**Background**

Builders of hydraulic power units for presses and clamps charge an accumulator with a fixed pump. Once it is full, the pump drives its oil over a relief valve and heats the tank. They need a subplate-mounted pressure unloading valve: it sends the pump's flow to tank when the system reaches its set pressure, and loads the pump again when the pressure has dropped. A check valve elsewhere in the unit holds the accumulator.

**Goals**

- Pump flow 60 l/min, working pressure up to 315 bar; idling at 6 bar or less.
- For settings of 100 to 315 bar, reloading 10 to 20% below the setting.
- With no system signal, service as a relief valve from 30 to 315 bar.
- Setting by hand under pressure, with at most 1 Nm, and lockable.
- One million unloading cycles between overhauls.
- Wearing pieces replaceable with the valve body left on its subplate.
- A plain relief valve is to follow and should share the costliest tooling.

**Constraints**

- Mounting face ISO 6264-06-07: four M10 screws on 66.7 x 42.9 mm; pump port A and tank port B 28.6 mm apart, 14.7 mm at most; signal port X and drain port Y 50.8 mm apart, 4.8 mm. A 7.5 mm locating hole lies 19.05 mm from the centre toward Y and 21.45 mm toward A.
- Tank lines usually hold under 3 bar. Some shared ones reach 25 bar, which must not shift the setting; the same valve must be convertible for them.
- At most 155 mm long, 100 mm wide and 95 mm above the subplate; 3 kg.
- Mineral oil, -15 to 70 °C.
- 3,000 a year, at a factory cost of 120 euros or less.

# The design

**What 315 bar and an idle pump ask for**

1. **Design pressure 350 bar.** This leaves 11% above the working pressure. At 315 bar and 60 l/min (1 l/s) the pump delivers 31.5 kW; at 4 bar it idles on 0.4 kW. The valve must therefore open wide, and stay open while the system pressure sags.

2. **Two stages, because of the knob.** In a single-stage valve, 60 l/min at 6 bar needs about 41 mm² of opening. At 315 bar that seat loads its spring with 41 x 31.5 = 1,300 N, which takes about 1.6 Nm on a greased M8 screw. The limit is 1 Nm. So a small ball sets the pressure, and oil moves a large poppet.

3. **The pilot stage lies across the body.** It is 139 mm long from end plug to knob. Stood on a 45 mm body it would pass 160 mm even without its end plug, against 95 mm allowed. Lying down, the valve is 83 mm high.

**Opening wide on a weak spring**

4. **Poppet in a sleeve.** The poppet is 16 mm in diameter and shuts on a 15.6 mm seat. Pressure is equal on both sides, so the larger top holds it shut with (201 - 191) x 35 = 350 N at 350 bar, plus the spring. That spring gives 44 N shut and 75 N at the full 5.2 mm lift: 44/191 is 2.3 bar to open, 75/191 is 3.9 bar fully lifted. Four 7.5 mm windows lead to tank.

5. **Why not a seat in the body?** It would save a piece and two O-rings. But a worn seat would then scrap the casting, and iron is a poor partner for a million landings. Sleeve and poppet are bearing steel 100Cr6, turned, hardened to 60 HRC and ground. With the head off, both draw out upward.

6. **Two orifices.** Oil reaches the room above the poppet through 0.7 mm and leaves for the ball through 1.4 mm. The second has four times the area, so most of the pressure drop falls across the poppet and lifts it.

**Making the pump wait before it reloads**

7. **Piston against ball.** A 6 mm ball shuts a 3.7 mm seat (10.75 mm²). A 4 mm piston (12.57 mm²) feels the system through X. Once the ball cracks, pressure ahead of the piston collapses and its nose holds the ball off. The area ratio of 1.17 sets the reload band, at most 1 - 1/1.17 = 14.4%.

8. **What the spring takes from the band.** The room above the poppet refills when the ball's gap falls to about the 0.7 mm orifice's 0.38 mm², at 0.04 mm of lift. The spring's 80 N/mm adds 3 N there. Reloading comes at (338.7 + 3.2)/12.57 = 27.2 MPa for a 315 bar setting, 13.6% down, and at 12% down for 100 bar. Below 35 bar the band is too narrow for unloading; two lighter springs in the series are meant for that.

9. **Pilot spring.** Chrome-silicon wire of 2.5 mm, 10 mm mean diameter, five active coils: 81,500 x 2.5⁴/(8 x 10³ x 5) = 80 N/mm. Tables give 79,500 for this wire, so the spring maker trims the coils to hold the rate. It holds 35 x 10.75 = 376 N at 350 bar. With the ball lifted 0.6 mm it is still 2.2 mm clear of solid.

**Setting it by hand, and not beyond 350 bar**

10. **Screw and sealed plunger.** An M8 screw covers the range in 3.75 turns. At friction 0.15 it needs about 0.46 Nm at 350 bar, or 0.52 Nm while the ball is held open; I allow 0.72 Nm. A collar keeps the screw in its gland. Inward, the plunger meets a step in the head. A shim picked at test, 0.1 to 1 mm thick, makes that stop equal 350 bar, which is cheaper than holding the whole stack to size. A lock nut holds the setting.

**Two kinds of tank line**

11. **One plug, two holes.** Pilot oil drains into a recess in the head joint over two tapped holes, one to B and one to Y. As delivered, a plug shuts Y. For a shared tank line it moves to the B hole, and the spring room then drains through Y. Conversion means taking the head off, which I accept over an outside valve or a second model.

**Iron, steel and what 120 euros allows**

12. **Body and head: sand-cast iron GJL-300, then machined.** A steel block of 88 x 92 x 45 mm weighs 2.9 kg before its passages are cut, and milling it to shape is time that the cost target cannot carry. Cores form the wide passages. The castings need draft (1° on the body, 2° on the head), 2 mm of stock on the joint faces and 3 mm on the head's ends. A plugged A to X drilling lets the relief valve use the same body.

13. **Keeping the head down.** Oil lifts it over the 27.5 and 9.8 mm recesses: (594 + 75) x 35 = 23 kN. Four 3/8-24 screws at 68 Nm clamp with about 36 kN each. An off-centre dowel allows one position only.

14. **Small pieces.** Guide, piston and seat are 100Cr6, turned, hardened and ground or honed. Follower, plunger and adjusting screw are 42CrMo4. End plug, gland and inserts are free-cutting steel from bar. One M5 insert serves as plug in two places and, drilled through, as orifice. The knob is a zinc die casting, so its ribs and hollow need no cutting.

15. **Seals.** NBR suits the oil and temperature. Rings that stand still are squeezed 17 to 26%. The sleeve and end plug rings each have one PTFE back-up ring. The guide's has two, since 350 bar can come from either side.

**Bought**

- Head screws, lock nut, set screw, 6 mm ball, shim, slotted pins, rivets
- 15 O-rings and 4 back-up rings

**Assembly**

1. Fit the inner plugs, body plugs with their rings, locating pin and dowel to the body.
2. Lay in the face ring; add the ringed sleeve, poppet, main spring and joint ring.
3. Into the head: orifice, seat, ringed guide, piston, end plug.
4. From the other end: ball, follower, spring, then plunger with ring and shim.
5. Run the greased screw into the gland from inside; fit gland, nut, knob and set screw.
6. Lay in the head's joint rings, set the head on and tighten crosswise.
7. Proof test at 1.5 x 350 = 525 bar with a solid spacer in the pilot spring's place, since the ball would open at 350; refit the spring, pick the shim, paint, rivet on the plates, fit the port rings.

**Check against the brief**

- 315 bar: to be tested. The head is thinnest between the M14 thread and the front screw holes, 3.9 mm: about 35 x 7/3.9 = 63 MPa at 350 bar. Corners where drillings meet the bore see more, so the head needs pressure cycling. At the 525 bar proof test, oil pushes the end plug with 165 mm² x 52.5 = 8.7 kN, more than the 8 kN with which it clamps guide and seat at 15 Nm. It needs about 20 Nm (10.7 kN), which isn't specified yet; thread, guide and seat must be worked out for that before release. The pilot seat's tightness is checked again after the proof test.
- Idle at 6 bar or less: to be tested; estimate 4.2 bar at 60 l/min.
- Reloading 10 to 20% lower: to be tested; calculated 12 to 13.6%, without piston friction.
- Relief from 30 to 315 bar: to be tested; calculated from about 8 bar, without the drag of the plunger's ring, as long as the pilot spring's rate is held within 5%. A spring 5% soft, shimmed to give 350 bar at the stop, raises this to about 23 bar; one 10% soft would miss the target.
- Knob at most 1 Nm, lockable: met, 0.72 Nm allowed for.
- One million cycles: to be tested. The main spring swings between about 490 and 840 MPa each time, so its wire must first be chosen by a fatigue chart.
- Service on the subplate: met. Four screws free the head with its pilot pieces, and sleeve and poppet then lift out.
- Shared tooling: met, the body casting.
- Mounting face: met, with all holes at the standard's places, A and B 14 mm wide (14.7 allowed), X and Y 4.8 mm. The 6 mm pin has 1.5 mm of play; I would still try it on a customer's subplate.
- Tank line: met. With the drain to B, tank pressure adds to the setting; at 25 bar the plug must be moved and Y connected.
- Size: met, 139 x 88 x 83 mm with the knob fully out, against 155 x 100 x 95 mm.
- Mass: met, 2.7 kg of the 3 kg allowed.
- Oil and temperature: met for the seals by the choice of NBR. Idle pressure and response in thick oil at -15 °C aren't shown, and need a cold test.
- 120 euros: not costed; castings, machining times and bought pieces must be priced at 3,000 a year before release. The cored castings, shared insert, shim and bought pieces serve it.

design.py (build123d, millimetres) builds the pieces and their assembly, and ends with product, the parts list, where each made piece names the folder of its shop programs. Its other words: bodies: what moves as one, the first standing still; joins: how the copies of a body hold; joints: a tree, each at 0 in the pose drawn; after: joints that move first; holds_by: the pair that keeps a setting, or hand, or load; stops: copies that meet at the end of a range; followers: pushed along until they touch; springs: their two ends; order: each copy with the way it comes from, and how far; show: about six seconds of the product at work; stands: false if it is held, hung or bolted down; mounted: what a wall, door or bench holds; part_of: the larger machine; yearly: how many are made in a year; spec: the ratings, loads, sizes and flows of such a product. Part 1 of 2:

FILE: design.py
from math import copysign, radians, sqrt, tan

from build123d import *


# Mounting face, ISO 6264-06-07; it lies on z = 0 of the body
BOLT_GRID = (66.7, 42.9)
BOLT_HOLE_D, BOLT_SPOT_D, BOLT_SEAT_Z = 10.5, 16.5, 21
PORT_Y, PORT_D = 14.3, 14  # A in front, B behind
SIGNAL_X, SIGNAL_D, SIGNAL_DEPTH = 25.4, 4.8, 12  # X on the right, Y on the left
PIN_AT = (-19.05, -21.45)
PIN_D, PIN_L, PIN_OUT = 6, 14, 6
PIN_WALL, PIN_SLOT = 0.2, 0.12  # of a spring pin's diameter

# O-rings as (bore, cord), and their recesses as (diameter, depth); those that stand still are squeezed 17 to 26%
PORT_RING, PORT_RECESS = (17, 2.5), (21.7, 1.9)
SIGNAL_RING, SIGNAL_RECESS = (6, 2), (9.8, 1.5)
JOINT_RING, JOINT_RECESS = (23.5, 2), (27.5, 1.5)
DRAIN_RING, DRAIN_RECESS = (15, 2), (18.8, 1.5)  # round both drain holes
PLUG_RING, PLUG_RECESS = (12, 1.5), (15.1, 1.15)  # a face seal under the flange
END_RING, END_RECESS = (12, 1.5), (14.5, 5)
GLAND_RING, GLAND_RECESS = (14, 1.5), (16.5, 2)  # only keeps water out: the plunger's ring holds the oil
SLEEVE_RING, FOOT_RING, GUIDE_RING = (20, 1.5), (19, 1.5), (9.5, 1.5)
PLUNGER_RING, PLUNGER_ROOT_D = (11.1, 1.6), 11.4  # soft, and squeezed 18%; spring and drain oil bring the plunger back
SLEEVE_BACK_UP, END_BACK_UP = (SLEEVE_RING[0], 22.2), (END_RING[0], END_RECESS[0])  # (bore, outside), on the side away from the pressure
RING_GROOVE_W, BACK_UP_T, SCARF_W, SCARF_ANGLE = 2, 1, 0.1, 45
BACKED_GROOVE_W, GUIDE_GROOVE_W = RING_GROOVE_W + BACK_UP_T, RING_GROOVE_W + 2 * BACK_UP_T

# Shop allowances
STOCK, END_STOCK = 2, 3  # on cast faces, and on the head's drafted ends
SPRING_STOCK = 0.24  # on each end of a spring, between rough and finish grinding
POINT, JIG_POINT = 140, 118  # carbide and HSS drills
FINE_PITCH, TAP_ROOM = 1, 1.6  # threads of plugs and gland; pitches past a screw's or tap's tip
BREAK, EDGE, THREAD_START = 0.2, 0.5, 0.7  # chamfers
FACE_BREAK, RIM_ARC = 0.4, 240  # chamfer round the milled faces of body and head, and how far it runs round a mounting spot face
QUENCH_R = 0.5  # inside corners of poppet and follower
PISTON_PLAY, SLIDE, SLIP, EASY = 0.008, 0.02, 0.03, 0.1  # play on the diameter; piston and guide are paired by size
PRESS = 0.02  # in a bore that is held to H6
LEAD_IN, CAVITY_LEAD_IN = (0.4, 0.7), (0.7, 1.2)  # radial and axial size of the cones that seals pass; each mouth is wider than its ring

# Body
BODY_W, BODY_L, BODY_H = 54.5, 92, 45
BODY_DRAFT, FOOT_CHAMFER = 1, 1
CORNER_R, SHOULDER_Z, SHOULDER_R = 3, 18, 16  # the upright corners widen toward the head joint
FLANGE_W, FLANGE_L, FLANGE_H, FLANGE_EDGE_R = 88, 64, 22.5, 1
WAIST, WAIST_R = [(22, 17), (29, 31)], 5  # x, y of the hollow flanks that clear the mounting screws
RIB = [(20, 70, 16), (BODY_H + STOCK, 50, 14)]  # z, span, width of the two side ribs
RIB_EDGE_R, RIB_ROOT_R, ROOT_R = 1.5, 2.5, 2

# Inside the body
CAVITY_D, CAVITY_DEPTH, INLET_D = 22.225, 28, 16
GALLERY_W, GALLERY_L, GALLERY_H = 33, 41.5, 9.5
GALLERY_Z, GALLERY_R = 24, 3  # the gallery holds only the pressure of B
A_LEG = [(3, -PORT_Y, PORT_D, PORT_D), (7.5, -6.5, 20, 17), (16, 0, INLET_D, INLET_D)]  # z, y, width, length
B_LEG = [(3, PORT_Y, PORT_D, PORT_D), (10, 16.5, 14, 12), (17, 19.5, 17, 10), (22, 19.5, 17, 10), (29, 16.5, 17, 11)]
TRANSFER_Y, TRANSFER_D, TRANSFER_DEPTH = 29.5, 3.2, 32  # pilot drillings up to the head
SLANT_Y = 37.2  # where the drillings to X and Y cross the plugs' axis; they start square on the coned floor, behind the thread
LINK_DEPTH = 31  # A to X, plugged: the relief valves of the series share this body

# Body plugs, M12x1, tightened to 20 Nm: 10 kN against 6.3 kN of oil
PLUG_Z, PLUG_SEAT_Y, PLUG_SPOT_D, PLUG_NOTCH_W = 9.5, 42.5, 19.5, 12  # the spot face is open to the base
PLUG_FLANGE_D, PLUG_SOCKET, PLUG_SINK_D = 18.5, (5, 4.5), 6.2
PLUG_M, PLUG_L, PLUG_HOLE_DEPTH = 12, 8.8, 12
PLUG_FLANGE_T, PLUG_NECK_D, PLUG_NECK_W = 4, 10.6, 2

# Inner plugs and orifice: M5 inserts, tightened on their cones to 1.2 Nm
INSERT_M, INSERT_PITCH, INSERT_L, INSERT_THREAD_L = 5, 0.8, 8.2, 5
INSERT_NOSE_D, INSERT_CONE, INSERT_SOCKET = 3.8, 0.8, (2.5, 2.5)
INNER_HOLE_DEPTH, INSERT_HOLE_DEPTH = 22.3, 8.5
ORIFICE_Y, ORIFICE_D = -7, 1.4
CHANNEL_W, CHANNEL_DEPTH = 3, 0.8  # leads pilot oil over the main spring's end coil and the lifted poppet's rim

# Pilot drain: two tapped holes in the head joint, one to B and one to Y, and one inner plug.
# As sold the plug shuts Y, and B may hold 3.5 bar; moved over, it shuts B, which may then hold 30 bar
DRAIN_Y, DRAIN_DEPTH = 21.5, 14  # the hole to B, and the head's drilling above it

# Pilot head; z from its joint face
HEAD_FRONT, HEAD_REAR, HEAD_H, AXIS_H = -49, 54, 38, 17.5
FRONT_W, MIDDLE_W, NOSE_W = 38, 35, 30.5
HEAD_DRAFT, HEAD_EDGE_R, BLEND_R, RIDGE_R = 2, 1.5, 3.2, 10
RIDGE = [(-39, 34.7), (-29, HEAD_H), (31, HEAD_H), (41, 31.5)]  # y, z along the top
BOSS_R, BOSS_H, BOSS_EDGE_R = 10.8, 29, 1.2
SCALLOP_X, SCALLOPS_Y, SCALLOP_R = 17.5, (-29.3, 32), 11
DOWEL_AT = (11, -19)  # the head goes on one way only
DOWEL_D, DOWEL_L, DOWEL_OUT, DOWEL_ROOM = 4, 16, 8, (4.5, 9)

# Head screws, 3/8-24 UNF x 1 3/4, tightened to 68 Nm
SCREW_GRID = (31.75, 60.3)
SCREW_HOLE_D, SCREW_SPOT_D, SCREW_SEAT_H = 10, 16, 27.5
SCREW_HEAD_D, SCREW_SOCKET, SCREW_KNURLS, SCREW_KNURL_H = 14.3, (7.94, 5), 60, 7
SCREW_D, SCREW_PITCH, SCREW_L, SCREW_THREAD_L = 9.525, 1.058, 44.45, 31.75
SCREW_CORE_D, SCREW_THREAD_DEPTH, SCREW_HOLE_DEPTH = 8.5, 19, 22
SCREW_TURNS = (30, 55, 30, 15)

# End plug, M14x1, with thread locker; at 15 Nm it clamps guide and seat with 8 kN, against 5.8 kN of oil
END_HEAD_D, END_SOCKET, END_SINK_D, END_TURN = 14.44, (8, 6), 9, 15
END_M, END_L, END_HEAD_T, END_HOLE_DEPTH = 14, 18, 2, 21.2

# Pilot stage. The piston has 1.17 times the seat's area, so the pump reloads 12 to 14% lower from 130 bar up and 10% at 70.
# Under 35 bar this spring serves for relief only; the series has two lighter ones for unloading there
PISTON_D, SEAT_D, BALL_D = 4, 3.7, 6
PISTON_STROKE, BALL_LIFT = 1.5, 0.6  # under 260 bar the piston rides on the spring; 0.1 of lift vents the poppet
PISTON_ROOT_D, PISTON_GROOVES_Z = 3.6, (8, 11.5, 15)  # they even out the pressure round the land
PISTON_HEAD_D, PISTON_HEAD_L, PISTON_NOSE_D, PISTON_NOSE_L = 5.5, 4.5, 2.2, 7.5
GUIDE_D, GUIDE_L, GUIDE_NECK_D, GUIDE_NECK_L = 12, 25.5, 10, 4.5
GUIDE_ROOM_D, GUIDE_CROSS_D, GUIDE_CROSS_Z = 6.5, 2, 3
GUIDE_BACK_UP = (GUIDE_RING[0], GUIDE_D)  # one each side of its O-ring: X presses when the valve unloads, A when it relieves
SEAT_OD, SEAT_L, WEB_D, WEB_T = 11, 5, 7, 7
CHAMBER_D, PLUNGER_BORE = 13, 14  # the step between them stops the plunger at 350 bar
FOLLOWER_D, FOLLOWER_T, FOLLOWER_LAND, FOLLOWER_AF = 12.8, 7.4, 3.6, 11  # guided in the chamber; pilot oil drains past its flats
FOLLOWER_NOSE_D, FOLLOWER_NOSE_L = 6, 2.6
CUP_DEPTH, STUB_D, STUB_L = 2.5, 6.5, 5
PLUNGER_D, PLUNGER_L, PLUNGER_GROOVE_Z = 13.94, 7.5, 4.5
PLUNGER_NOSE_L, PLUNGER_TIP_D = 11, 4.5
PULLER_M, PULLER_PITCH, PULLER_DEPTH = 4, 0.7, 6.5  # for a screw that draws the plunger out
SHIM_BORE, SHIM_D, SHIM_T = 6, 12, 0.5  # DIN 988; picked at test, 0.1 to 1 thick, so that the stop gives 350 bar

# Gland M16x1 at 30 Nm, and adjusting screw M8 with its nut at 10 Nm. The screw's thread and tip are packed with MoS2 grease
GLAND_M, GLAND_L, GLAND_HOLE_DEPTH = 16, 10, 13.2
GLAND_AF, GLAND_HEX_T, GLAND_CORNERS_D, GLAND_BEVEL = 22, 6, 26, 1.3
ADJUST_M, ADJUST_PITCH, ADJUST_RELIEF_D, NECK_W = 8, 1.25, 6.2, 2.7
TURNS, TURNS_SET = 3.75, 2.75  # from stop to stop (under 7 to 350 bar), and as set (260 bar)
COLLAR_D, COLLAR_T, COLLAR_BEVEL, COLLAR_ROOM_D = 9.5, 4, 1.5, 10  # keeps the screw captive
NUT_AF, NUT_T, NUT_CORNERS_D, NUT_BEVEL = 13, 6.8, 15.1, 0.8
SPIGOT_D, SPIGOT_L, SPIGOT_FLAT, FLAT_L = 6, 8.5, 2, 5

# Knob
KNOB_D, KNOB_END_D, KNOB_L, RIM_L = 32, 31.6, 17, 7
KNOB_WALL, KNOB_DRAFT, KNOB_TURN = 2.7, 2, 7
KNOB_RIBS, KNURL_DEPTH = 80, 0.4
HUB_D, PAD_W, PAD_H, PAD_R = 19.5, 11, 10.5, 1.2
SET_M, SET_L, SET_Z, SET_SOCKET = 4, 6, 4.5, (2, 2.3)
DIMPLE_D, DIMPLE_DEPTH = 14, 8.5

# Main stage; z from the foot of sleeve and poppet
SLEEVE_L = CAVITY_DEPTH - 0.1  # the ring under its foot keeps it up against the head
FOOT_D, FOOT_L = 18.4, 1.05
SLEEVE_SEAT_Z, SLEEVE_SEAT_D, THROAT_D = 6, 15.6, 15.2
UNDERCUT_D, UNDERCUT_W, SLEEVE_GROOVE_Z = 17, 2, 20
WINDOWS, WINDOW_D, WINDOW_Z = 4, 7.5, 10.5
POPPET_D, POPPET_L, POPPET_BEVEL = 16, 17.5, 1
POPPET_BORE, POPPET_FLOOR, POPPET_ORIFICE_D = 12, 3, 0.7
BALANCE_GROOVES_Z, BALANCE_W, BALANCE_ROOT_D = (9.5, 12, 14.5), 1, 15.4

# Springs as (wire, outside diameter, active coils, free length), their ends closed and ground
MAIN_SPRING = (1.4, 11.4, 6.5, 27)  # 44 to 75 N: 60 l/min idles at 4.2 bar
PILOT_SPRING = (2.5, 12.5, 5, 25.05)  # 376 N at 350 bar, and 2.2 clear of solid with the ball lifted; chrome-silicon wire

# Plates as (length, height, how far their middle lies up the head's flank)
NAME_PLATE, DATA_PLATE = (32, 28, 21), (30, 24, 17.5)
PLATE_T, PLATE_R = 0.8, 1
RIVET_D, RIVET_L, RIVET_RIDGES_D, RIVET_HEAD = 2, 4, 2.15, (3.5, 1.2)
RIVET_INSET, RIVET_CLEAR_D, RIVET_HOLE_DEPTH = 3, 2.5, 4.5

# Places that follow from these sizes
CAVITY_Z = BODY_H - CAVITY_DEPTH
SLEEVE_Z = BODY_H - SLEEVE_L
POPPET_Z = SLEEVE_Z + SLEEVE_SEAT_Z + (POPPET_D - SLEEVE_SEAT_D) / 2 - POPPET_BEVEL
POPPET_LIFT = BODY_H - POPPET_Z - POPPET_L
MAIN_FITTED = BODY_H - POPPET_Z - POPPET_FLOOR
GUIDE_Y = HEAD_FRONT + END_L
SEAT_Y = GUIDE_Y + GUIDE_L
WEB_Y = SEAT_Y + SEAT_L
BALL_Y = WEB_Y + sqrt(BALL_D**2 - SEAT_D**2) / 2
PISTON_L = round(BALL_Y - BALL_D / 2 + BALL_LIFT - PISTON_STROKE - GUIDE_Y, 2)
FOLLOWER_Y = BALL_Y + BALL_D / sqrt(2) - CUP_DEPTH
COLLAR_Y = HEAD_REAR - GLAND_L - TURNS_SET * ADJUST_PITCH
SHIM_Y = COLLAR_Y - PLUNGER_L - SHIM_T
PILOT_FITTED = SHIM_Y - FOLLOWER_Y - FOLLOWER_T
SHOULDER_L = round(GLAND_L + GLAND_HEX_T + NUT_T + (TURNS + 1) * ADJUST_PITCH, 1)  # the knob stays a turn clear of the nut
NUT_RUN = COLLAR_Y + SHOULDER_L - HEAD_REAR - GLAND_HEX_T - NUT_T
STOP_DEPTH = round(GLAND_L + PLUNGER_L + TURNS * ADJUST_PITCH, 2)
GUIDE_ROOM_L = PISTON_HEAD_L + PISTON_STROKE
GUIDE_GROOVE_Z = (GUIDE_L - GUIDE_GROOVE_W) / 2
GUIDE_HOLE_DEPTH = END_L + GUIDE_L
DRAIN_RECESS_Y = (DRAIN_Y + TRANSFER_Y) / 2
CHAMBER_DEPTH = HEAD_REAR - WEB_Y - WEB_T
CHAMBER_MOUTH_Y = HEAD_REAR - GLAND_HOLE_DEPTH
INSERT_CORE_D = INSERT_M - INSERT_PITCH
INSERT_TIP = (INSERT_CORE_D - TRANSFER_D) / 2 / tan(radians(POINT / 2)) + INSERT_CONE - (INSERT_NOSE_D - TRANSFER_D) / 2
INSERT_SUNK = INSERT_HOLE_DEPTH + INSERT_TIP - INSERT_L

UP = (Align.CENTER, Align.CENTER, Align.MIN)
ABOVE, BELOW, FRONT, REAR = (0, 0, 1), (0, 0, -1), (0, -1, 0), (0, 1, 0)


def grid(pitches):
    return [(sx * pitches[0] / 2, sy * pitches[1] / 2) for sx, sy in ((-1, -1), (1, -1), (1, 1), (-1, 1))]


def point_length(d, point=POINT):
    return d / 2 / tan(radians(point / 2))


def flank(side, plate):
    """The place of a plate on the head's drafted flank: side 1 is the right."""
    foot = Plane((side * MIDDLE_W / 2, 0, -STOCK), x_dir=(0, side, 0), z_dir=(side, 0, tan(radians(HEAD_DRAFT))))
    return foot.location * Pos(0, plate[2] + STOCK)


def rivet_spots(plate):
    return [(way * (plate[0] / 2 - RIVET_INSET), 0) for way in (-1, 1)]


def rivet_places():
    return [flank(side, plate) * Pos(*spot) for side, plate in ((1, NAME_PLATE), (-1, DATA_PLATE)) for spot in rivet_spots(plate)]


def slant(end):
    """Start, way and length of the drilling from the floor of a plug's hole to port X (end -1) or Y (end 1)."""
    port = Vector(-end * SIGNAL_X, 0, PLUG_Z)
    way = (port - Vector(0, end * SLANT_Y, PLUG_Z)).normalized()
    length = (port - Vector(0, end * (PLUG_SEAT_Y - PLUG_HOLE_DEPTH), PLUG_Z)).dot(way)
    return port - way * length, way, length


def open_rim(x, y):
    """The rim of a mounting spot face. Its chamfer starts on the plane's x axis, and runs round the side away from the flank."""
    run = Vector(WAIST[1]) - Vector(WAIST[0])
    away = Vector(copysign(run.Y, x), -copysign(run.X, y))
    return Plane((x, y, FLANGE_H), x_dir=away.rotate(Axis.Z, -RIM_ARC / 2), z_dir=ABOVE)


def chamfered(d, z0, z1, edge=BREAK, first=None):
    """The outline of a round with both edges broken."""
    first = first or edge
    return [(d - 2 * first, z0), (d, z0 + first), (d, z1 - edge), (d - 2 * edge, z1)]


def stub(d, root, tip, edge=EDGE):
    """The outline of a round that stands on a shoulder and is chamfered at its tip."""
    return [(d, root), (d, tip - copysign(edge, tip - root)), (d - 2 * edge, tip)]


def solid(outline):
    return [(0, outline[0][1]), *outline, (0, outline[-1][1])]


def spin(outline, on=Plane.XY, mode=Mode.ADD, arc=360):
    """Revolves an outline of (diameter, z) about the normal of a plane."""
    with BuildSketch(Plane(on.origin, x_dir=on.x_dir, z_dir=-on.y_dir)) as section:
        Polygon(*[(d / 2, z) for d, z in outline], align=None)
    revolve(section.sketch, Axis(on.origin, on.z_dir), arc, mode=mode)


def bored(at, along, d, depth):
    spin([(0, 0), (d, 0), (d, depth), (0, depth)], Plane(at, z_dir=along), Mode.SUBTRACT)


def drilled(at, along, d, depth, point=POINT):
    spin([(0, 0), (d, 0), (d, depth), (0, depth + point_length(d, point))], Plane(at, z_dir=along), Mode.SUBTRACT)


def tapped(at, along, d, depth, pitch=FINE_PITCH, point=POINT):
    """A thread in a hole that is drilled to this depth."""
    drilled(at, along, d - pitch, depth, point)
    bored(at, along, d, depth - TAP_ROOM * pitch)


def lead_in(at, along, d, size=LEAD_IN):
    spin([(0, 0), (d + 2 * size[0], 0), (d, size[1]), (0, size[1])], Plane(at, z_dir=along), Mode.SUBTRACT)


def groove(root_d, outer_d, z, width=RING_GROOVE_W):
    spin([(root_d, z), (outer_d, z), (outer_d, z + width), (root_d, z + width)], mode=Mode.SUBTRACT)


def key_socket(z, across, depth):
    with BuildSketch(Plane.XY.offset(z)) as hexagon:
        RegularPolygon(across / 2, 6, major_radius=False)
    extrude(hexagon.sketch, depth, both=True, mode=Mode.SUBTRACT)


def socket(across, depth):
    """A broached hexagon in the face z = 0, with its pilot hole as chip room."""
    key_socket(0, across, depth)
    drilled((0, 0, 0), ABOVE, *socket_pilot(across, depth))


def countersink(d):
    Cone(d / 2, 0, d / 2, align=UP, mode=Mode.SUBTRACT)


def socket_pilot(across, depth):
    return across + 0.1, depth + EDGE


def body_casting():
    """The body's outside as cast, with stock on both joint faces. The rear is like the front"""
    lean = tan(radians(BODY_DRAFT))
    with BuildPart() as flange:
        with BuildSketch(Plane.XY.offset(-STOCK)):
            RectangleRounded(FLANGE_W, FLANGE_L, ROOT_R)
        extrude(amount=STOCK + FLANGE_H, taper=BODY_DRAFT)
        fillet(flange.edges().group_by(Axis.Z)[-1], FLANGE_EDGE_R)
    with BuildPart() as casting:
        for z, corner in ((-STOCK, CORNER_R), (SHOULDER_Z, CORNER_R), (BODY_H + STOCK, SHOULDER_R)):
            with BuildSketch(Plane.XY.offset(z)):
                RectangleRounded(BODY_W - 2 * lean * z, BODY_L - 2 * lean * z, corner)
        loft(ruled=True)
        with BuildSketch(Plane.XY.offset(-STOCK)) as waist:
            Polygon(*[(x, -y) for x, y in WAIST], *WAIST[::-1], align=None)
            fillet(waist.vertices().group_by(Axis.X)[0], BOLT_SPOT_D / 2)
            mirror(about=Plane.YZ)
        extrude(amount=2 * BODY_H, taper=-BODY_DRAFT, mode=Mode.SUBTRACT)
        fillet(casting.edges(Select.NEW).filter_by_position(Axis.Z, 0, BODY_H), WAIST_R)
        for z, span, width in RIB:
            with BuildSketch(Plane.XY.offset(z)):
                RectangleRounded(span, width, RIB_EDGE_R)
        loft(ruled=True)
        fillet(casting.edges(Select.NEW).filter_by_position(Axis.Z, FLANGE_H, BODY_H), RIB_ROOT_R)
        add(flange.part)
        fillet(casting.edges(Select.NEW).filter_by_position(Axis.Z, 0, BODY_H), ROOT_R)
    return casting.part


def body_galleries():
    """The cored rooms: A rises under the sleeve, and the gallery round the sleeve falls to B"""
    with BuildPart() as rooms:
        with BuildSketch(Plane.XY.offset(GALLERY_Z)), Locations((0, (GALLERY_L - GALLERY_W) / 2)):
            SlotOverall(GALLERY_L, GALLERY_W, rotation=90)
        extrude(amount=GALLERY_H)
        fillet(rooms.edges().filter_by(Plane.XY), GALLERY_R)
        spin(solid([(INLET_D, A_LEG[-1][0]), (INLET_D, BODY_H + STOCK)]))
        for leg in (A_LEG, B_LEG):
            for z, y, width, length in [(-STOCK, *leg[0][1:]), *leg]:
                with BuildSketch(Plane.XY.offset(z)), Locations((0, y)):
                    Circle(width / 2) if width == length else Ellipse(width / 2, length / 2)
            loft(ruled=True)
    return rooms.part


def make_body():
    casting, galleries = body_casting(), body_galleries()
    with BuildPart() as body:
        add(casting)
        Box(2 * FLANGE_W, 2 * BODY_L, BODY_H, align=UP, mode=Mode.INTERSECT)
        levels = body.edges().group_by(Axis.Z)
        chamfer(levels[0] + levels[-1], FACE_BREAK)
        with GridLocations(0, BODY_L, 1, 2):
            Box(FLANGE_W, FOOT_CHAMFER * sqrt(2), FOOT_CHAMFER * sqrt(2), rotation=(45, 0, 0), mode=Mode.SUBTRACT)
        for x, y in grid(BOLT_GRID):
            bored((x, y, 0), ABOVE, BOLT_HOLE_D, FLANGE_H)
            bored((x, y, BOLT_SEAT_Z), ABOVE, BOLT_SPOT_D, BODY_H)
            spin(solid([(BOLT_SPOT_D - 2 * FACE_BREAK, -2 * FACE_BREAK), (BOLT_SPOT_D + 2 * FACE_BREAK, 0)]), open_rim(x, y), Mode.SUBTRACT, RIM_ARC)
        for x, y in grid(SCREW_GRID):
            drilled((x, y, BODY_H), BELOW, SCREW_CORE_D, SCREW_HOLE_DEPTH)
            bored((x, y, BODY_H), BELOW, SCREW_D, SCREW_THREAD_DEPTH)
        drilled((*PIN_AT, 0), ABOVE, PIN_D, PIN_L - PIN_OUT)
        drilled((*DOWEL_AT, BODY_H), BELOW, DOWEL_D, DOWEL_L - DOWEL_OUT)
        bored((0, 0, BODY_H), BELOW, CAVITY_D, CAVITY_DEPTH)
        bored((0, 0, BODY_H), BELOW, *JOINT_RECESS)
        lead_in((0, 0, BODY_H - JOINT_RECESS[1]), BELOW, CAVITY_D, CAVITY_LEAD_IN)
        for end in (-1, 1):
            bored((0, end * PORT_Y, 0), ABOVE, *PORT_RECESS)
            bored((end * SIGNAL_X, 0, 0), ABOVE, *SIGNAL_RECESS)
            drilled((end * SIGNAL_X, 0, 0), ABOVE, SIGNAL_D, SIGNAL_DEPTH)
            seat, inward = (0, end * PLUG_SEAT_Y, PLUG_Z), Vector(0, -end, 0)
            bored(seat, -inward, PLUG_SPOT_D, PLUG_FLANGE_T)
            with Locations((0, end * (PLUG_SEAT_Y + PLUG_FLANGE_T / 2))):
                Box(PLUG_NOTCH_W, PLUG_FLANGE_T, PLUG_Z, mode=Mode.SUBTRACT)
            bored(seat, inward, *PLUG_RECESS)
            tapped(seat, inward, PLUG_M, PLUG_HOLE_DEPTH, point=JIG_POINT)
            drilled((0, end * TRANSFER_Y, BODY_H), BELOW, TRANSFER_D, TRANSFER_DEPTH)
            start, way, length = slant(end)
            drilled(start, way, TRANSFER_D, length, JIG_POINT)
        tapped((0, -PLUG_SEAT_Y, PLUG_Z), REAR, INSERT_M, INNER_HOLE_DEPTH, INSERT_PITCH)
        drilled((0, -PLUG_SEAT_Y, PLUG_Z), REAR, TRANSFER_D, LINK_DEPTH)
        for y in (DRAIN_Y, TRANSFER_Y):
            tapped((0, y, BODY_H), BELOW, INSERT_M, INSERT_HOLE_DEPTH, INSERT_PITCH)
        drilled((0, DRAIN_Y, BODY_H), BELOW, TRANSFER_D, DRAIN_DEPTH)
        add(galleries, mode=Mode.SUBTRACT)
    return body.part


def head_casting():
    """The pilot head as cast, with stock underneath and on both ends."""
    front, rear, boss_y = HEAD_FRONT - END_STOCK, HEAD_REAR + END_STOCK, SCREW_GRID[1] / 2
    with BuildSketch() as spine:
        for width, y0, y1 in ((FRONT_W, front, -boss_y), (MIDDLE_W, -boss_y, boss_y), (NOSE_W, boss_y, rear)):
            with Locations((0, (y0 + y1) / 2)):
                Rectangle(width, y1 - y0)
    with BuildPart() as bosses:
        with BuildSketch(Plane.XY.offset(-STOCK)) as plan:
            add(spine.sketch)
            with Locations(grid(SCREW_GRID)):
                Circle(BOSS_R)
            fillet(plan.vertices().filter_by(lambda v: front < v.Y < rear), BLEND_R)
        extrude(amount=STOCK + BOSS_H, taper=HEAD_DRAFT)
        fillet(bosses.edges().group_by(Axis.Z)[-1], BOSS_EDGE_R)
    with BuildPart() as casting:
        with BuildSketch(Plane.XY.offset(-STOCK)) as plan:
            add(spine.sketch)
            with Locations([(x, y) for x in (-SCALLOP_X, SCALLOP_X) for y in SCALLOPS_Y]):
                Circle(SCALLOP_R, mode=Mode.SUBTRACT)
            fillet(plan.vertices().filter_by(lambda v: front < v.Y < rear), BLEND_R)
        extrude(amount=2 * STOCK + HEAD_H, taper=HEAD_DRAFT)
        with BuildSketch(Plane.YZ) as above:
            Polygon((front, RIDGE[0][1]), *RIDGE, (rear, RIDGE[-1][1]), (rear, 2 * HEAD_H), (front, 2 * HEAD_H), align=None)
            fillet(above.vertices().filter_by(lambda v: front < v.X < rear), RIDGE_R)
        extrude(amount=FRONT_W, both=True, mode=Mode.SUBTRACT)
        fillet(casting.edges(Select.NEW), HEAD_EDGE_R)
        add(bosses.part)
    return casting.part


def make_pilot_head():
    front, rear = (0, HEAD_FRONT, AXIS_H), (0, HEAD_REAR, AXIS_H)
    casting = head_casting()
    with BuildPart() as head:
        add(casting)
        with Locations((0, (HEAD_FRONT + HEAD_REAR) / 2)):
            Box(2 * FRONT_W, HEAD_REAR - HEAD_FRONT, 2 * HEAD_H, align=UP, mode=Mode.INTERSECT)
        ends = head.edges().group_by(Axis.Y)
        chamfer(head.edges().group_by(Axis.Z)[0] + ends[0] + ends[-1], FACE_BREAK)
        for x, y in grid(SCREW_GRID):
            bored((x, y, 0), ABOVE, SCREW_HOLE_D, BOSS_H)
            bored((x, y, SCREW_SEAT_H), ABOVE, SCREW_SPOT_D, HEAD_H)
        bored(front, REAR, *END_RECESS)
        lead_in(front, REAR, END_RECESS[0])
        tapped(front, REAR, END_M, END_HOLE_DEPTH)
        lead_in((0, HEAD_FRONT + END_HOLE_DEPTH, AXIS_H), REAR, GUIDE_D)
        drilled(front, REAR, GUIDE_D, GUIDE_HOLE_DEPTH)
        bored(front, REAR, SEAT_OD, WEB_Y - HEAD_FRONT)
        bored(front, REAR, WEB_D, HEAD_REAR - HEAD_FRONT)
        bored(rear, FRONT, *GLAND_RECESS)
        lead_in(rear, FRONT, GLAND_RECESS[0])
        tapped(rear, FRONT, GLAND_M, GLAND_HOLE_DEPTH)
        lead_in((0, CHAMBER_MOUTH_Y, AXIS_H), FRONT, PLUNGER_BORE)
        bored(rear, FRONT, PLUNGER_BORE, STOP_DEPTH)
        drilled(rear, FRONT, CHAMBER_D, CHAMBER_DEPTH)
        bored((0, -TRANSFER_Y, 0), ABOVE, *SIGNAL_RECESS)
        bored((0, DRAIN_RECESS_Y, 0), ABOVE, *DRAIN_RECESS)
        drilled((*DOWEL_AT, 0), ABOVE, *DOWEL_ROOM)
        with BuildSketch() as channel, Locations((0, ORIFICE_Y / 2)):
            SlotCenterToCenter(-ORIFICE_Y, CHANNEL_W, rotation=90)
        extrude(channel.sketch, CHANNEL_DEPTH, mode=Mode.SUBTRACT)
        tapped((0, ORIFICE_Y, 0), ABOVE, INSERT_M, INSERT_HOLE_DEPTH, INSERT_PITCH)
        for y in (-TRANSFER_Y, ORIFICE_Y, DRAIN_Y):
            bored((0, y, 0), ABOVE, TRANSFER_D, AXIS_H)
        for place in rivet_places():
            drilled(place.position, -place.z_axis.direction, RIVET_D, RIVET_HOLE_DEPTH, JIG_POINT)
    return head.part


def sleeve_outlines(stock=0):
    """Outside and inside from the foot up, with stock on the faces that are ground."""
    d, bore, top, (dr, dz) = CAVITY_D - SLIP + stock, POPPET_D - stock, SLEEVE_L + stock / 2, LEAD_IN
    seat_foot = SLEEVE_SEAT_Z - (SLEEVE_SEAT_D - stock - THROAT_D) / 2
    return ([(FOOT_D - 2 * BREAK, 0), (FOOT_D, BREAK), (FOOT_D, FOOT_L), (d - BREAK - stock, FOOT_L), (d, FOOT_L + BREAK + stock),
             (d, top - dz - stock), (d - 2 * dr - stock, top)],
            [(THROAT_D, 0), (THROAT_D, seat_foot), (SLEEVE_SEAT_D - stock, SLEEVE_SEAT_Z), (bore, SLEEVE_SEAT_Z),
             (bore, top - EDGE - stock), (bore + 2 * (EDGE + stock), top)])


def make_sleeve():
    outside, inside = sleeve_outlines()
    with BuildPart() as sleeve:
        spin(outside + inside[::-1])
        groove(SLEEVE_SEAT_D, UNDERCUT_D, SLEEVE_SEAT_Z, UNDERCUT_W)
        groove(SLEEVE_RING[0], CAVITY_D, SLEEVE_GROOVE_Z, BACKED_GROOVE_W)
        with Locations((0, 0, WINDOW_Z)), PolarLocations(0, WINDOWS):
            Cylinder(WINDOW_D / 2, CAVITY_D, rotation=(0, 90, 0), align=UP, mode=Mode.SUBTRACT)
    return sleeve.part


def poppet_outline(stock=0):
    d = POPPET_D - SLIDE + stock
    return [(POPPET_D - 2 * POPPET_BEVEL + stock, 0), (d, POPPET_BEVEL - SLIDE / 2), (d, POPPET_L - BREAK), (d - 2 * BREAK, POPPET_L)]


def make_poppet():
    with BuildPart() as poppet:
        spin(solid(poppet_outline()))
        bored((0, 0, POPPET_FLOOR), ABOVE, POPPET_BORE, POPPET_L)
        fillet(poppet.edges(Select.LAST).sort_by(Axis.Z)[0], QUENCH_R)
        bored((0, 0, 0), ABOVE, POPPET_ORIFICE_D, POPPET_FLOOR)
        for z in BALANCE_GROOVES_Z:
            groove(BALANCE_ROOT_D, POPPET_D, z, BALANCE_W)
    return poppet.part


def guide_outline(stock=0):
    d = GUIDE_D - SLIDE + stock
    half = [(GUIDE_NECK_D - 2 * BREAK, 0), (GUIDE_NECK_D, BREAK), (GUIDE_NECK_D, GUIDE_NECK_L), (d, GUIDE_NECK_L + 2 * EDGE)]
    return half + [(size, GUIDE_L - z) for size, z in half[::-1]]


def make_piston_guide():
    """Both ends are alike: oil passes from the neck through the cross hole into the counterbore."""
    with BuildPart() as guide:
        spin(solid(guide_outline()))
        groove(GUIDE_RING[0], GUIDE_D, GUIDE_GROOVE_Z, GUIDE_GROOVE_W)
        bored((0, 0, 0), ABOVE, PISTON_D, GUIDE_L)
        for z, way in ((0, 1), (GUIDE_L, -1)):
            bored((0, 0, z), (0, 0, way), GUIDE_ROOM_D, GUIDE_ROOM_L)
            bored((0, -GUIDE_D / 2, z + way * GUIDE_CROSS_Z), REAR, GUIDE_CROSS_D, GUIDE_D)
    return guide.part


def piston_outline(stock=0):
    d, shoulder = PISTON_D - PISTON_PLAY + stock, PISTON_L - PISTON_NOSE_L
    return [(PISTON_HEAD_D - 2 * EDGE, 0), (PISTON_HEAD_D, EDGE), (PISTON_HEAD_D, PISTON_HEAD_L), (d, PISTON_HEAD_L), (d, shoulder - 2 * EDGE),
            (PISTON_NOSE_D, shoulder), (PISTON_NOSE_D, PISTON_L - BREAK), (PISTON_NOSE_D - 2 * BREAK, PISTON_L)]


def make_unloading_piston():
    with BuildPart() as piston:
        spin(solid(piston_outline()))
        for z in (PISTON_HEAD_L, *PISTON_GROOVES_Z):
            groove(PISTON_ROOT_D, PISTON_D, z, BALANCE_W)
    return piston.part


def seat_outline(stock=0):
    return chamfered(SEAT_OD + PRESS + stock, -stock / 2, SEAT_L + stock / 2, EDGE + stock / 2)


def make_pilot_seat():
    """The ball shuts on the edge of the bore. Both ends are ground alike, so it goes in either way."""
    with BuildPart() as seat:
        spin(solid(seat_outline()))
        bored((0, 0, 0), ABOVE, SEAT_D, SEAT_L)
    return seat.part


def follower_outline():
    return (stub(FOLLOWER_NOSE_D, FOLLOWER_NOSE_L, 0, BREAK)[::-1] + stub(FOLLOWER_D, FOLLOWER_T - FOLLOWER_LAND, FOLLOWER_T, BREAK)
            + stub(STUB_D, FOLLOWER_T, FOLLOWER_T + STUB_L))


def make_ball_follower():
    with BuildPart() as follower:
        spin(solid(follower_outline()))
        fillet(follower.edges().filter_by(GeomType.CIRCLE).sort_by_distance((0, 0, FOLLOWER_T))[0], QUENCH_R)
        countersink(2 * CUP_DEPTH)
        Box(CHAMBER_D, FOLLOWER_AF, FOLLOWER_T + STUB_L, align=UP, mode=Mode.INTERSECT)
    return follower.part


def plunger_outline(stock=0):
    return chamfered(PLUNGER_D + stock, 0, PLUNGER_L) + [(SHIM_BORE - 2 * EASY, PLUNGER_L), (PLUNGER_TIP_D, PLUNGER_L + PLUNGER_NOSE_L)]


def make_spring_plunger():
    with BuildPart() as plunger:
        spin(solid(plunger_outline()))
        groove(PLUNGER_ROOT_D, PLUNGER_BORE, PLUNGER_GROOVE_Z)
        tapped((0, 0, 0), ABOVE, PULLER_M, PULLER_DEPTH, PULLER_PITCH)
    return plunger.part


def gland_outline():
    return [(GLAND_AF - EDGE, 0), (GLAND_CORNERS_D, GLAND_BEVEL), (GLAND_CORNERS_D, GLAND_HEX_T)] + stub(GLAND_M, GLAND_HEX_T, GLAND_HEX_T + GLAND_L, THREAD_START)


def make_gland():
    with BuildPart() as gland:
        spin(solid(gland_outline()))
        with BuildSketch():
            RegularPolygon(GLAND_AF / 2, 6, major_radius=False)
        extrude(amount=GLAND_HEX_T + GLAND_L, mode=Mode.INTERSECT)
        groove(GLAND_RING[0], GLAND_M, GLAND_HEX_T)
        bored((0, 0, 0), ABOVE, ADJUST_M, GLAND_HEX_T + GLAND_L)
        bored((0, 0, GLAND_HEX_T + GLAND_L), BELOW, COLLAR_ROOM_D, COLLAR_T)
    return gland.part


def adjuster_outline():
    return (chamfered(COLLAR_D, 0, COLLAR_T, first=COLLAR_BEVEL) + stub(ADJUST_M, COLLAR_T, SHOULDER_L, THREAD_START)
            + stub(SPIGOT_D - EASY, SHOULDER_L, SHOULDER_L + SPIGOT_L))


def make_adjusting_screw():
    with BuildPart() as screw:
        spin(solid(adjuster_outline()))
        groove(ADJUST_RELIEF_D, ADJUST_M, COLLAR_T, NECK_W)
        with Locations((0, -SPIGOT_FLAT, SHOULDER_L + SET_Z)):
            Box(SPIGOT_D, SPIGOT_D, FLAT_L, align=(Align.CENTER, Align.MAX, Align.CENTER), mode=Mode.SUBTRACT)
    return screw.part


def end_plug_outline():
    return stub(END_HEAD_D, END_HEAD_T, 0, BREAK)[::-1] + stub(END_M, END_HEAD_T + BACKED_GROOVE_W, END_L, THREAD_START)


def make_end_plug():
    with BuildPart() as plug:
        spin(solid(end_plug_outline()))
        groove(END_RING[0], END_RECESS[0], END_HEAD_T, BACKED_GROOVE_W)
        socket(*END_SOCKET)
        countersink(END_SINK_D)
    return plug.part


def body_plug_outline():
    return chamfered(PLUG_FLANGE_D, 0, PLUG_FLANGE_T) + stub(PLUG_M, PLUG_FLANGE_T, PLUG_FLANGE_T + PLUG_L, THREAD_START)


def make_body_plug():
    with BuildPart() as plug:
        spin(solid(body_plug_outline()))
        groove(PLUG_NECK_D, PLUG_M, PLUG_FLANGE_T, PLUG_NECK_W)
        socket(*PLUG_SOCKET)
        countersink(PLUG_SINK_D)
    return plug.part


def insert_outline():
    return chamfered(INSERT_M, 0, INSERT_THREAD_L, EDGE)[:-1] + stub(INSERT_NOSE_D, INSERT_THREAD_L, INSERT_L, INSERT_CONE)


def make_inner_plug():
    with BuildPart() as plug:
        spin(solid(insert_outline()))
        socket(*INSERT_SOCKET)
    return plug.part


def make_orifice():
    plug = make_inner_plug()
    with BuildPart() as orifice:
        add(plug)
        bored((0, 0, 0), ABOVE, ORIFICE_D, INSERT_L)
    return orifice.part


def knob_casting():
    """A ribbed cup that opens toward the valve, on a hub with a pad for the set screw."""
    rim_z, web_z = KNOB_L - RIM_L, KNOB_L - KNOB_WALL
    with BuildPart() as hub:
        with BuildSketch(Plane.XY.offset(web_z)) as plan:
            Circle(HUB_D / 2)
            Rectangle(PAD_W, PAD_H, align=(Align.CENTER, Align.MAX))
            fillet(plan.vertices().filter_by(lambda v: v.Y < -1), PAD_R)
        extrude(amount=-web_z, taper=KNOB_DRAFT)
        fillet(hub.edges().group_by(Axis.Z)[0], EDGE)
    with BuildPart() as cup:
        with BuildSketch(Plane.XY.offset(rim_z - EDGE)):
            Circle(KNOB_D / 2 - KNOB_WALL)
        extrude(amount=web_z - rim_z + EDGE, taper=KNOB_DRAFT)
        add(hub.part, mode=Mode.SUBTRACT)
        fillet(cup.edges().group_by(Axis.Z)[-1], EDGE)
    with BuildPart() as knob:
        for z, d in ((rim_z, KNOB_D), (KNOB_L, KNOB_END_D)):
            with BuildSketch(Plane.XY.offset(z)):
                Polygon(*[Vector(d / 2 - KNURL_DEPTH * (k % 3 == 0), 0).rotate(Axis.Z, 120 * k / KNOB_RIBS) for k in range(3 * KNOB_RIBS)], align=None)
        loft(ruled=True)
        spin(solid([(KNOB_D - 4 * EDGE, rim_z - EDGE), (KNOB_D - 2 * EDGE, rim_z)]))
        add(hub.part)
        add(cup.part, mode=Mode.SUBTRACT)
        with BuildSketch(Plane.XY.offset(KNOB_L)):
            Circle(DIMPLE_D / 2)
        extrude(amount=-DIMPLE_DEPTH, taper=2 * KNOB_DRAFT, mode=Mode.SUBTRACT)
        fillet(knob.edges(Select.LAST).group_by(Axis.Z)[0], PAD_R)
    return knob.part


def make_knob():
    casting = knob_casting()
    with BuildPart() as knob:
        add(casting)
        bored((0, 0, 0), ABOVE, SPIGOT_D, KNOB_L)
        bored((0, 0, SET_Z), FRONT, SET_M, PAD_H)
    return knob.part


def coil(spring, length):
    """The room that the coils take up"""
    wire, outside = spring[:2]
    with BuildPart() as tube, Locations((0, 0, SPRING_STOCK)):
        Cylinder(outside / 2, length, align=UP)
        Cylinder(outside / 2 - wire, length, align=UP, mode=Mode.SUBTRACT)
    return tube.part


def make_main_spring():
    return coil(MAIN_SPRING, MAIN_FITTED)


def make_pilot_spring():
    return coil(PILOT_SPRING, PILOT_FITTED)


def label(plate):
    with BuildPart() as sheet:
        with BuildSketch():
            RectangleRounded(*plate[:2], PLATE_R)
            with Locations(rivet_spots(plate)):
                Circle(RIVET_CLEAR_D / 2, mode=Mode.SUBTRACT)
        extrude(amount=PLATE_T)
    return sheet.part


def make_name_plate():
    return label(NAME_PLATE)


def make_data_plate():
    return label(DATA_PLATE)


def make_head_screw():
    with BuildPart() as screw:
        spin(solid(stub(SCREW_D, 0, -SCREW_L, THREAD_START)[::-1] + chamfered(SCREW_HEAD_D, 0, SCREW_D, EDGE, BREAK)))
        with BuildSketch(), PolarLocations(SCREW_HEAD_D / 2, SCREW_KNURLS):
            Rectangle(BREAK, BREAK, rotation=45)
        extrude(amount=SCREW_KNURL_H, mode=Mode.SUBTRACT)
        key_socket(SCREW_D, *SCREW_SOCKET)
    return screw.part


def make_set_screw():
    with BuildPart() as screw:
        spin(solid(stub(SET_M, 0, -SET_L)[::-1]))
        key_socket(0, *SET_SOCKET)
    return screw.part


def make_lock_nut():
    with BuildPart() as nut:
        with BuildSketch():
            RegularPolygon(NUT_AF / 2, 6, major_radius=False)
            Circle(ADJUST_M / 2, mode=Mode.SUBTRACT)
        extrude(amount=NUT_T)
        spin(solid(chamfered(NUT_CORNERS_D, 0, NUT_T, NUT_BEVEL)), mode=Mode.INTERSECT)
    return nut.part


def spring_pin(d, length):
    """At the size of its hole from end to end; the free end springs open a little"""
    with BuildPart() as pin:
        spin(solid(chamfered(d, 0, length, EDGE)))
        bored((0, 0, 0), ABOVE, d * (1 - 2 * PIN_WALL), length)
        Box(d * PIN_SLOT, d, length, align=(Align.CENTER, Align.MIN, Align.MIN), mode=Mode.SUBTRACT)
    return pin.part


def make_locating_pin():
    return spring_pin(PIN_D, PIN_L)


def make_head_dowel():
    return spring_pin(DOWEL_D, DOWEL_L)


def make_drive_rivet():
    across, high = RIVET_HEAD
    with BuildPart() as rivet:
        with BuildSketch(Plane.XZ):
            with BuildLine():
                TangentArc((0, high), (across / 2, 0), tangent=(1, 0))
                Polyline((across / 2, 0), (0, 0), (0, high))
            make_face()
        revolve(axis=Axis.Z)
        spin(solid(stub(RIVET_D, 0, -RIVET_L, BREAK)[::-1]))
        with BuildSketch(), PolarLocations(RIVET_RIDGES_D / 2 - BREAK, 3):
            Circle(BREAK)
        extrude(amount=EDGE - RIVET_L)
    return rivet.part


def make_shim():
    with BuildPart() as shim:
        Cylinder(SHIM_D / 2, SHIM_T, align=UP)
        Hole(SHIM_BORE / 2)
    return shim.part


def make_ball():
    with BuildPart() as ball:
        Sphere(BALL_D / 2)
    return ball.part


def make_o_ring(bore, cord):
    """Round, as it is before it is squeezed"""
    with BuildPart() as ring:
        Torus((bore + cord) / 2, cord / 2)
    return ring.part


def make_back_up_ring(bore, outside):
    with BuildPart() as ring:
        Cylinder(outside / 2, BACK_UP_T, align=UP)
        Hole(bore / 2)
        with Locations((bore / 2, 0, BACK_UP_T / 2)):
            Box(bore / 2, SCARF_W, bore / 2, rotation=(SCARF_ANGLE, 0, 0), mode=Mode.SUBTRACT)
    return ring.part


def in_body(x, y, z):
    return [x, y, PIN_OUT + z]


def on_axis(y):
    return in_body(0, y, BODY_H + AXIS_H)


def rearward(y):
    return Location(on_axis(y), (-90, 0, 0))


def forward(y):
    return Location(on_axis(y), (90, 0, 0))


def copies(name, *numbers):
    return [f"{name}-{n}" for n in numbers]

if __name__ == "__main__":
    base = Pos(0, 0, PIN_OUT)
    joint_face = base * Pos(0, 0, BODY_H)
    sleeve_foot = base * Pos(0, 0, SLEEVE_Z)
    plug_seats = [base * Location((0, end * PLUG_SEAT_Y, PLUG_Z), (end * 90, 0, 0)) for end in (-1, 1)]
    adjuster = rearward(COLLAR_Y) * Rot(0, 0, KNOB_TURN)
    head_screw, body_plug, rivet = make_head_screw(), make_body_plug(), make_drive_rivet()
    port_ring, signal_ring = make_o_ring(*PORT_RING), make_o_ring(*SIGNAL_RING)
    inner_plug, plug_ring, guide_back_up = make_inner_plug(), make_o_ring(*PLUG_RING), make_back_up_ring(*GUIDE_BACK_UP)
    assembly = Compound(children=[
        base * make_body(),  # Body-1
        joint_face * make_pilot_head(),  # Pilot head-1
        *[joint_face * Location((x, y, SCREW_SEAT_H), turn) * head_screw for (x, y), turn in zip(grid(SCREW_GRID), SCREW_TURNS)],  # Head screw
        joint_face * Pos(*DOWEL_AT, DOWEL_OUT - DOWEL_L) * make_head_dowel(),  # Head dowel-1
        sleeve_foot * make_sleeve(),  # Sleeve-1
        base * Pos(0, 0, (CAVITY_Z + SLEEVE_Z + FOOT_L) / 2) * make_o_ring(*FOOT_RING),  # Sleeve face O-ring-1
        sleeve_foot * Pos(0, 0, SLEEVE_GROOVE_Z) * make_back_up_ring(*SLEEVE_BACK_UP),  # Sleeve back-up ring-1
        sleeve_foot * Pos(0, 0, SLEEVE_GROOVE_Z + BACK_UP_T + RING_GROOVE_W / 2) * make_o_ring(*SLEEVE_RING),  # Sleeve O-ring-1
        joint_face * Pos(0, 0, -JOINT_RECESS[1] / 2) * make_o_ring(*JOINT_RING),  # Joint O-ring-1
        base * Pos(0, 0, POPPET_Z) * make_poppet(),  # Poppet-1
        base * Pos(0, 0, POPPET_Z + POPPET_FLOOR - SPRING_STOCK) * make_main_spring(),  # Main spring-1
        *[seat * Pos(0, 0, -PLUG_FLANGE_T) * body_plug for seat in plug_seats],  # Body plug
        *[seat * Pos(0, 0, PLUG_RECESS[1] / 2) * plug_ring for seat in plug_seats],  # Plug O-ring
        plug_seats[0] * Pos(0, 0, INNER_HOLE_DEPTH + INSERT_TIP - INSERT_L) * inner_plug,  # Inner plug-1
        joint_face * Location((0, TRANSFER_Y, -INSERT_SUNK), (180, 0, 0)) * inner_plug,  # Inner plug-2
        base * Pos(*PIN_AT, -PIN_OUT) * make_locating_pin(),  # Locating pin-1
        *[base * Pos(0, y, PORT_RECESS[1] - PORT_RING[1] / 2) * port_ring for y in (-PORT_Y, PORT_Y)],  # Port O-ring
        *[base * Pos(x, 0, SIGNAL_RECESS[1] - SIGNAL_RING[1] / 2) * signal_ring for x in (SIGNAL_X, -SIGNAL_X)],  # Pilot O-ring
        joint_face * Pos(0, -TRANSFER_Y, SIGNAL_RECESS[1] / 2) * signal_ring,  # Pilot O-ring-3
        joint_face * Pos(0, DRAIN_RECESS_Y, DRAIN_RECESS[1] / 2) * make_o_ring(*DRAIN_RING),  # Drain O-ring-1
        joint_face * Pos(0, ORIFICE_Y, INSERT_SUNK) * make_orifice(),  # Orifice-1
        rearward(HEAD_FRONT) * Rot(0, 0, END_TURN) * make_end_plug(),  # End plug-1
        rearward(HEAD_FRONT + END_HEAD_T) * make_back_up_ring(*END_BACK_UP),  # End plug back-up ring-1
        rearward(HEAD_FRONT + END_HEAD_T + BACK_UP_T + RING_GROOVE_W / 2) * make_o_ring(*END_RING),  # End plug O-ring-1
        rearward(GUIDE_Y) * make_piston_guide(),  # Piston guide-1
        rearward(GUIDE_Y + GUIDE_L / 2) * make_o_ring(*GUIDE_RING),  # Guide O-ring-1
        *[rearward(GUIDE_Y + GUIDE_GROOVE_Z + z) * guide_back_up for z in (0, BACKED_GROOVE_W)],  # Guide back-up ring
        rearward(GUIDE_Y) * make_unloading_piston(),  # Unloading piston-1
        rearward(SEAT_Y) * make_pilot_seat(),  # Pilot seat-1
        rearward(BALL_Y) * make_ball(),  # Pilot ball-1
        rearward(FOLLOWER_Y) * make_ball_follower(),  # Ball follower-1
        rearward(FOLLOWER_Y + FOLLOWER_T - SPRING_STOCK) * make_pilot_spring(),  # Pilot spring-1
        rearward(SHIM_Y) * make_shim(),  # Shim-1
        forward(COLLAR_Y) * make_spring_plunger(),  # Spring plunger-1
        forward(COLLAR_Y - PLUNGER_GROOVE_Z - RING_GROOVE_W / 2) * make_o_ring(*PLUNGER_RING),  # Plunger O-ring-1
        forward(HEAD_REAR + GLAND_HEX_T) * make_gland(),  # Gland-1
        forward(HEAD_REAR - RING_GROOVE_W / 2) * make_o_ring(*GLAND_RING),  # Gland O-ring-1
        adjuster * make_adjusting_screw(),  # Adjusting screw-1
        rearward(HEAD_REAR + GLAND_HEX_T) * make_lock_nut(),  # Lock nut-1
        adjuster * Pos(0, 0, SHOULDER_L) * make_knob(),  # Knob-1
        adjuster * Location((0, -SPIGOT_FLAT - SET_L, SHOULDER_L + SET_Z), (90, 0, 0)) * make_set_screw(),  # Set screw-1
        joint_face * flank(1, NAME_PLATE) * make_name_plate(),  # Name plate-1
        joint_face * flank(-1, DATA_PLATE) * make_data_plate(),  # Data plate-1
        *[joint_face * place * Pos(0, 0, PLATE_T) * rivet for place in rivet_places()],  # Drive rivet
    ])

TURN_IN, TURN_OUT, NUT_BACK = 360 * (TURNS - TURNS_SET), -360 * TURNS_SET, round(360 * NUT_RUN / ADJUST_PITCH)
IRON, FREE_STEEL, BALL_STEEL, ALLOY_STEEL = "cast iron GJL-300", "free-cutting steel 11SMnPb30", "bearing steel 100Cr6", "alloy steel 42CrMo4"
DARK = "#4b423c paint"  # sprayed over the tested valve, screws and all, and not piece by piece


def made(folder, material, finish, *threads):
    return {"folder": folder, "material": material, "finish": finish, **({"threads": list(threads)} if threads else {})}


def thread(d, pitch, z0, z1, male=True):
    return {"male": male, "d": d, "pitch": pitch, "from": [0, 0, z0], "to": [0, 0, z1]}


def port_thread(d, at, along, start, depth, pitch=FINE_PITCH):
    ends = [list(Vector(at) + Vector(along) * run) for run in (start, depth - TAP_ROOM * pitch)]
    return {"male": False, "d": d, "pitch": pitch, "from": ends[0], "to": ends[1]}


def o_ring(bore, cord, shore=90):
    return {"bought": f"ORING {bore}x{cord}", "material": f"rubber NBR {shore} Shore A"}


def back_up_ring(bore, outside):
    return {"bought": f"back-up ring {bore} x {outside} x {BACK_UP_T}, PTFE, scarf cut", "material": "PTFE", "finish": "white plastic", "flexible": True}


def slotted_pin(d, length, grams):
    return {"bought": f"slotted spring pin ISO 8752 {d} x {length}, heavy duty", "material": "spring steel", "finish": "oiled spring steel", "grams": grams}


def put(names, way, travel):
    return {"put": [names] if isinstance(names, str) else names, "from": list(way), "travel": travel}


def ringed(group, piece, *rings):
    """A piece with its rings slipped on, each from its own side."""
    return {"group": group, "steps": [{"put": [piece]}, *[put(ring, way, 20) for ring, way in rings]]}


product = {
    "name": "Subplate-mounted pressure unloading valve",
    "yearly": 3000,
    "part_of": "hydraulic power unit",
    "stands": False,
    "mounted": ["Body-1"],
    "pieces": {
        "Body": made("body", IRON, DARK, port_thread(INSERT_M, (0, -PLUG_SEAT_Y, PLUG_Z), REAR, PLUG_HOLE_DEPTH, INNER_HOLE_DEPTH, INSERT_PITCH),
                     *[port_thread(INSERT_M, (0, y, BODY_H), BELOW, 0, INSERT_HOLE_DEPTH, INSERT_PITCH) for y in (DRAIN_Y, TRANSFER_Y)],
                     *[port_thread(PLUG_M, (0, end * PLUG_SEAT_Y, PLUG_Z), (0, -end, 0), PLUG_RECESS[1], PLUG_HOLE_DEPTH) for end in (-1, 1)]),
        "Pilot head": made("pilot_head", IRON, DARK, port_thread(END_M, (0, HEAD_FRONT, AXIS_H), REAR, END_RECESS[1], END_HOLE_DEPTH),
                           port_thread(GLAND_M, (0, HEAD_REAR, AXIS_H), FRONT, GLAND_RECESS[1], GLAND_HOLE_DEPTH),
                           port_thread(INSERT_M, (0, ORIFICE_Y, 0), ABOVE, 0, INSERT_HOLE_DEPTH, INSERT_PITCH)),
        "Sleeve": made("sleeve", BALL_STEEL, "steel"),
        "Poppet": made("poppet", BALL_STEEL, "steel"),
        "Main spring": made("main_spring", "spring steel", "steel"),
        "Body plug": made("body_plug", ALLOY_STEEL, DARK, thread(PLUG_M, FINE_PITCH, PLUG_FLANGE_T + PLUG_NECK_W, PLUG_FLANGE_T + PLUG_L)),
        "Inner plug": made("inner_plug", FREE_STEEL, "steel", thread(INSERT_M, INSERT_PITCH, 0, INSERT_THREAD_L)),
        "Orifice": made("orifice", FREE_STEEL, "steel", thread(INSERT_M, INSERT_PITCH, 0, INSERT_THREAD_L)),
        "End plug": made("end_plug", FREE_STEEL, DARK, thread(END_M, FINE_PITCH, END_HEAD_T + BACKED_GROOVE_W, END_L)),
        "Piston guide": made("piston_guide", BALL_STEEL, "steel"),
        "Unloading piston": made("unloading_piston", BALL_STEEL, "steel"),
        "Pilot seat": made("pilot_seat", BALL_STEEL, "steel"),
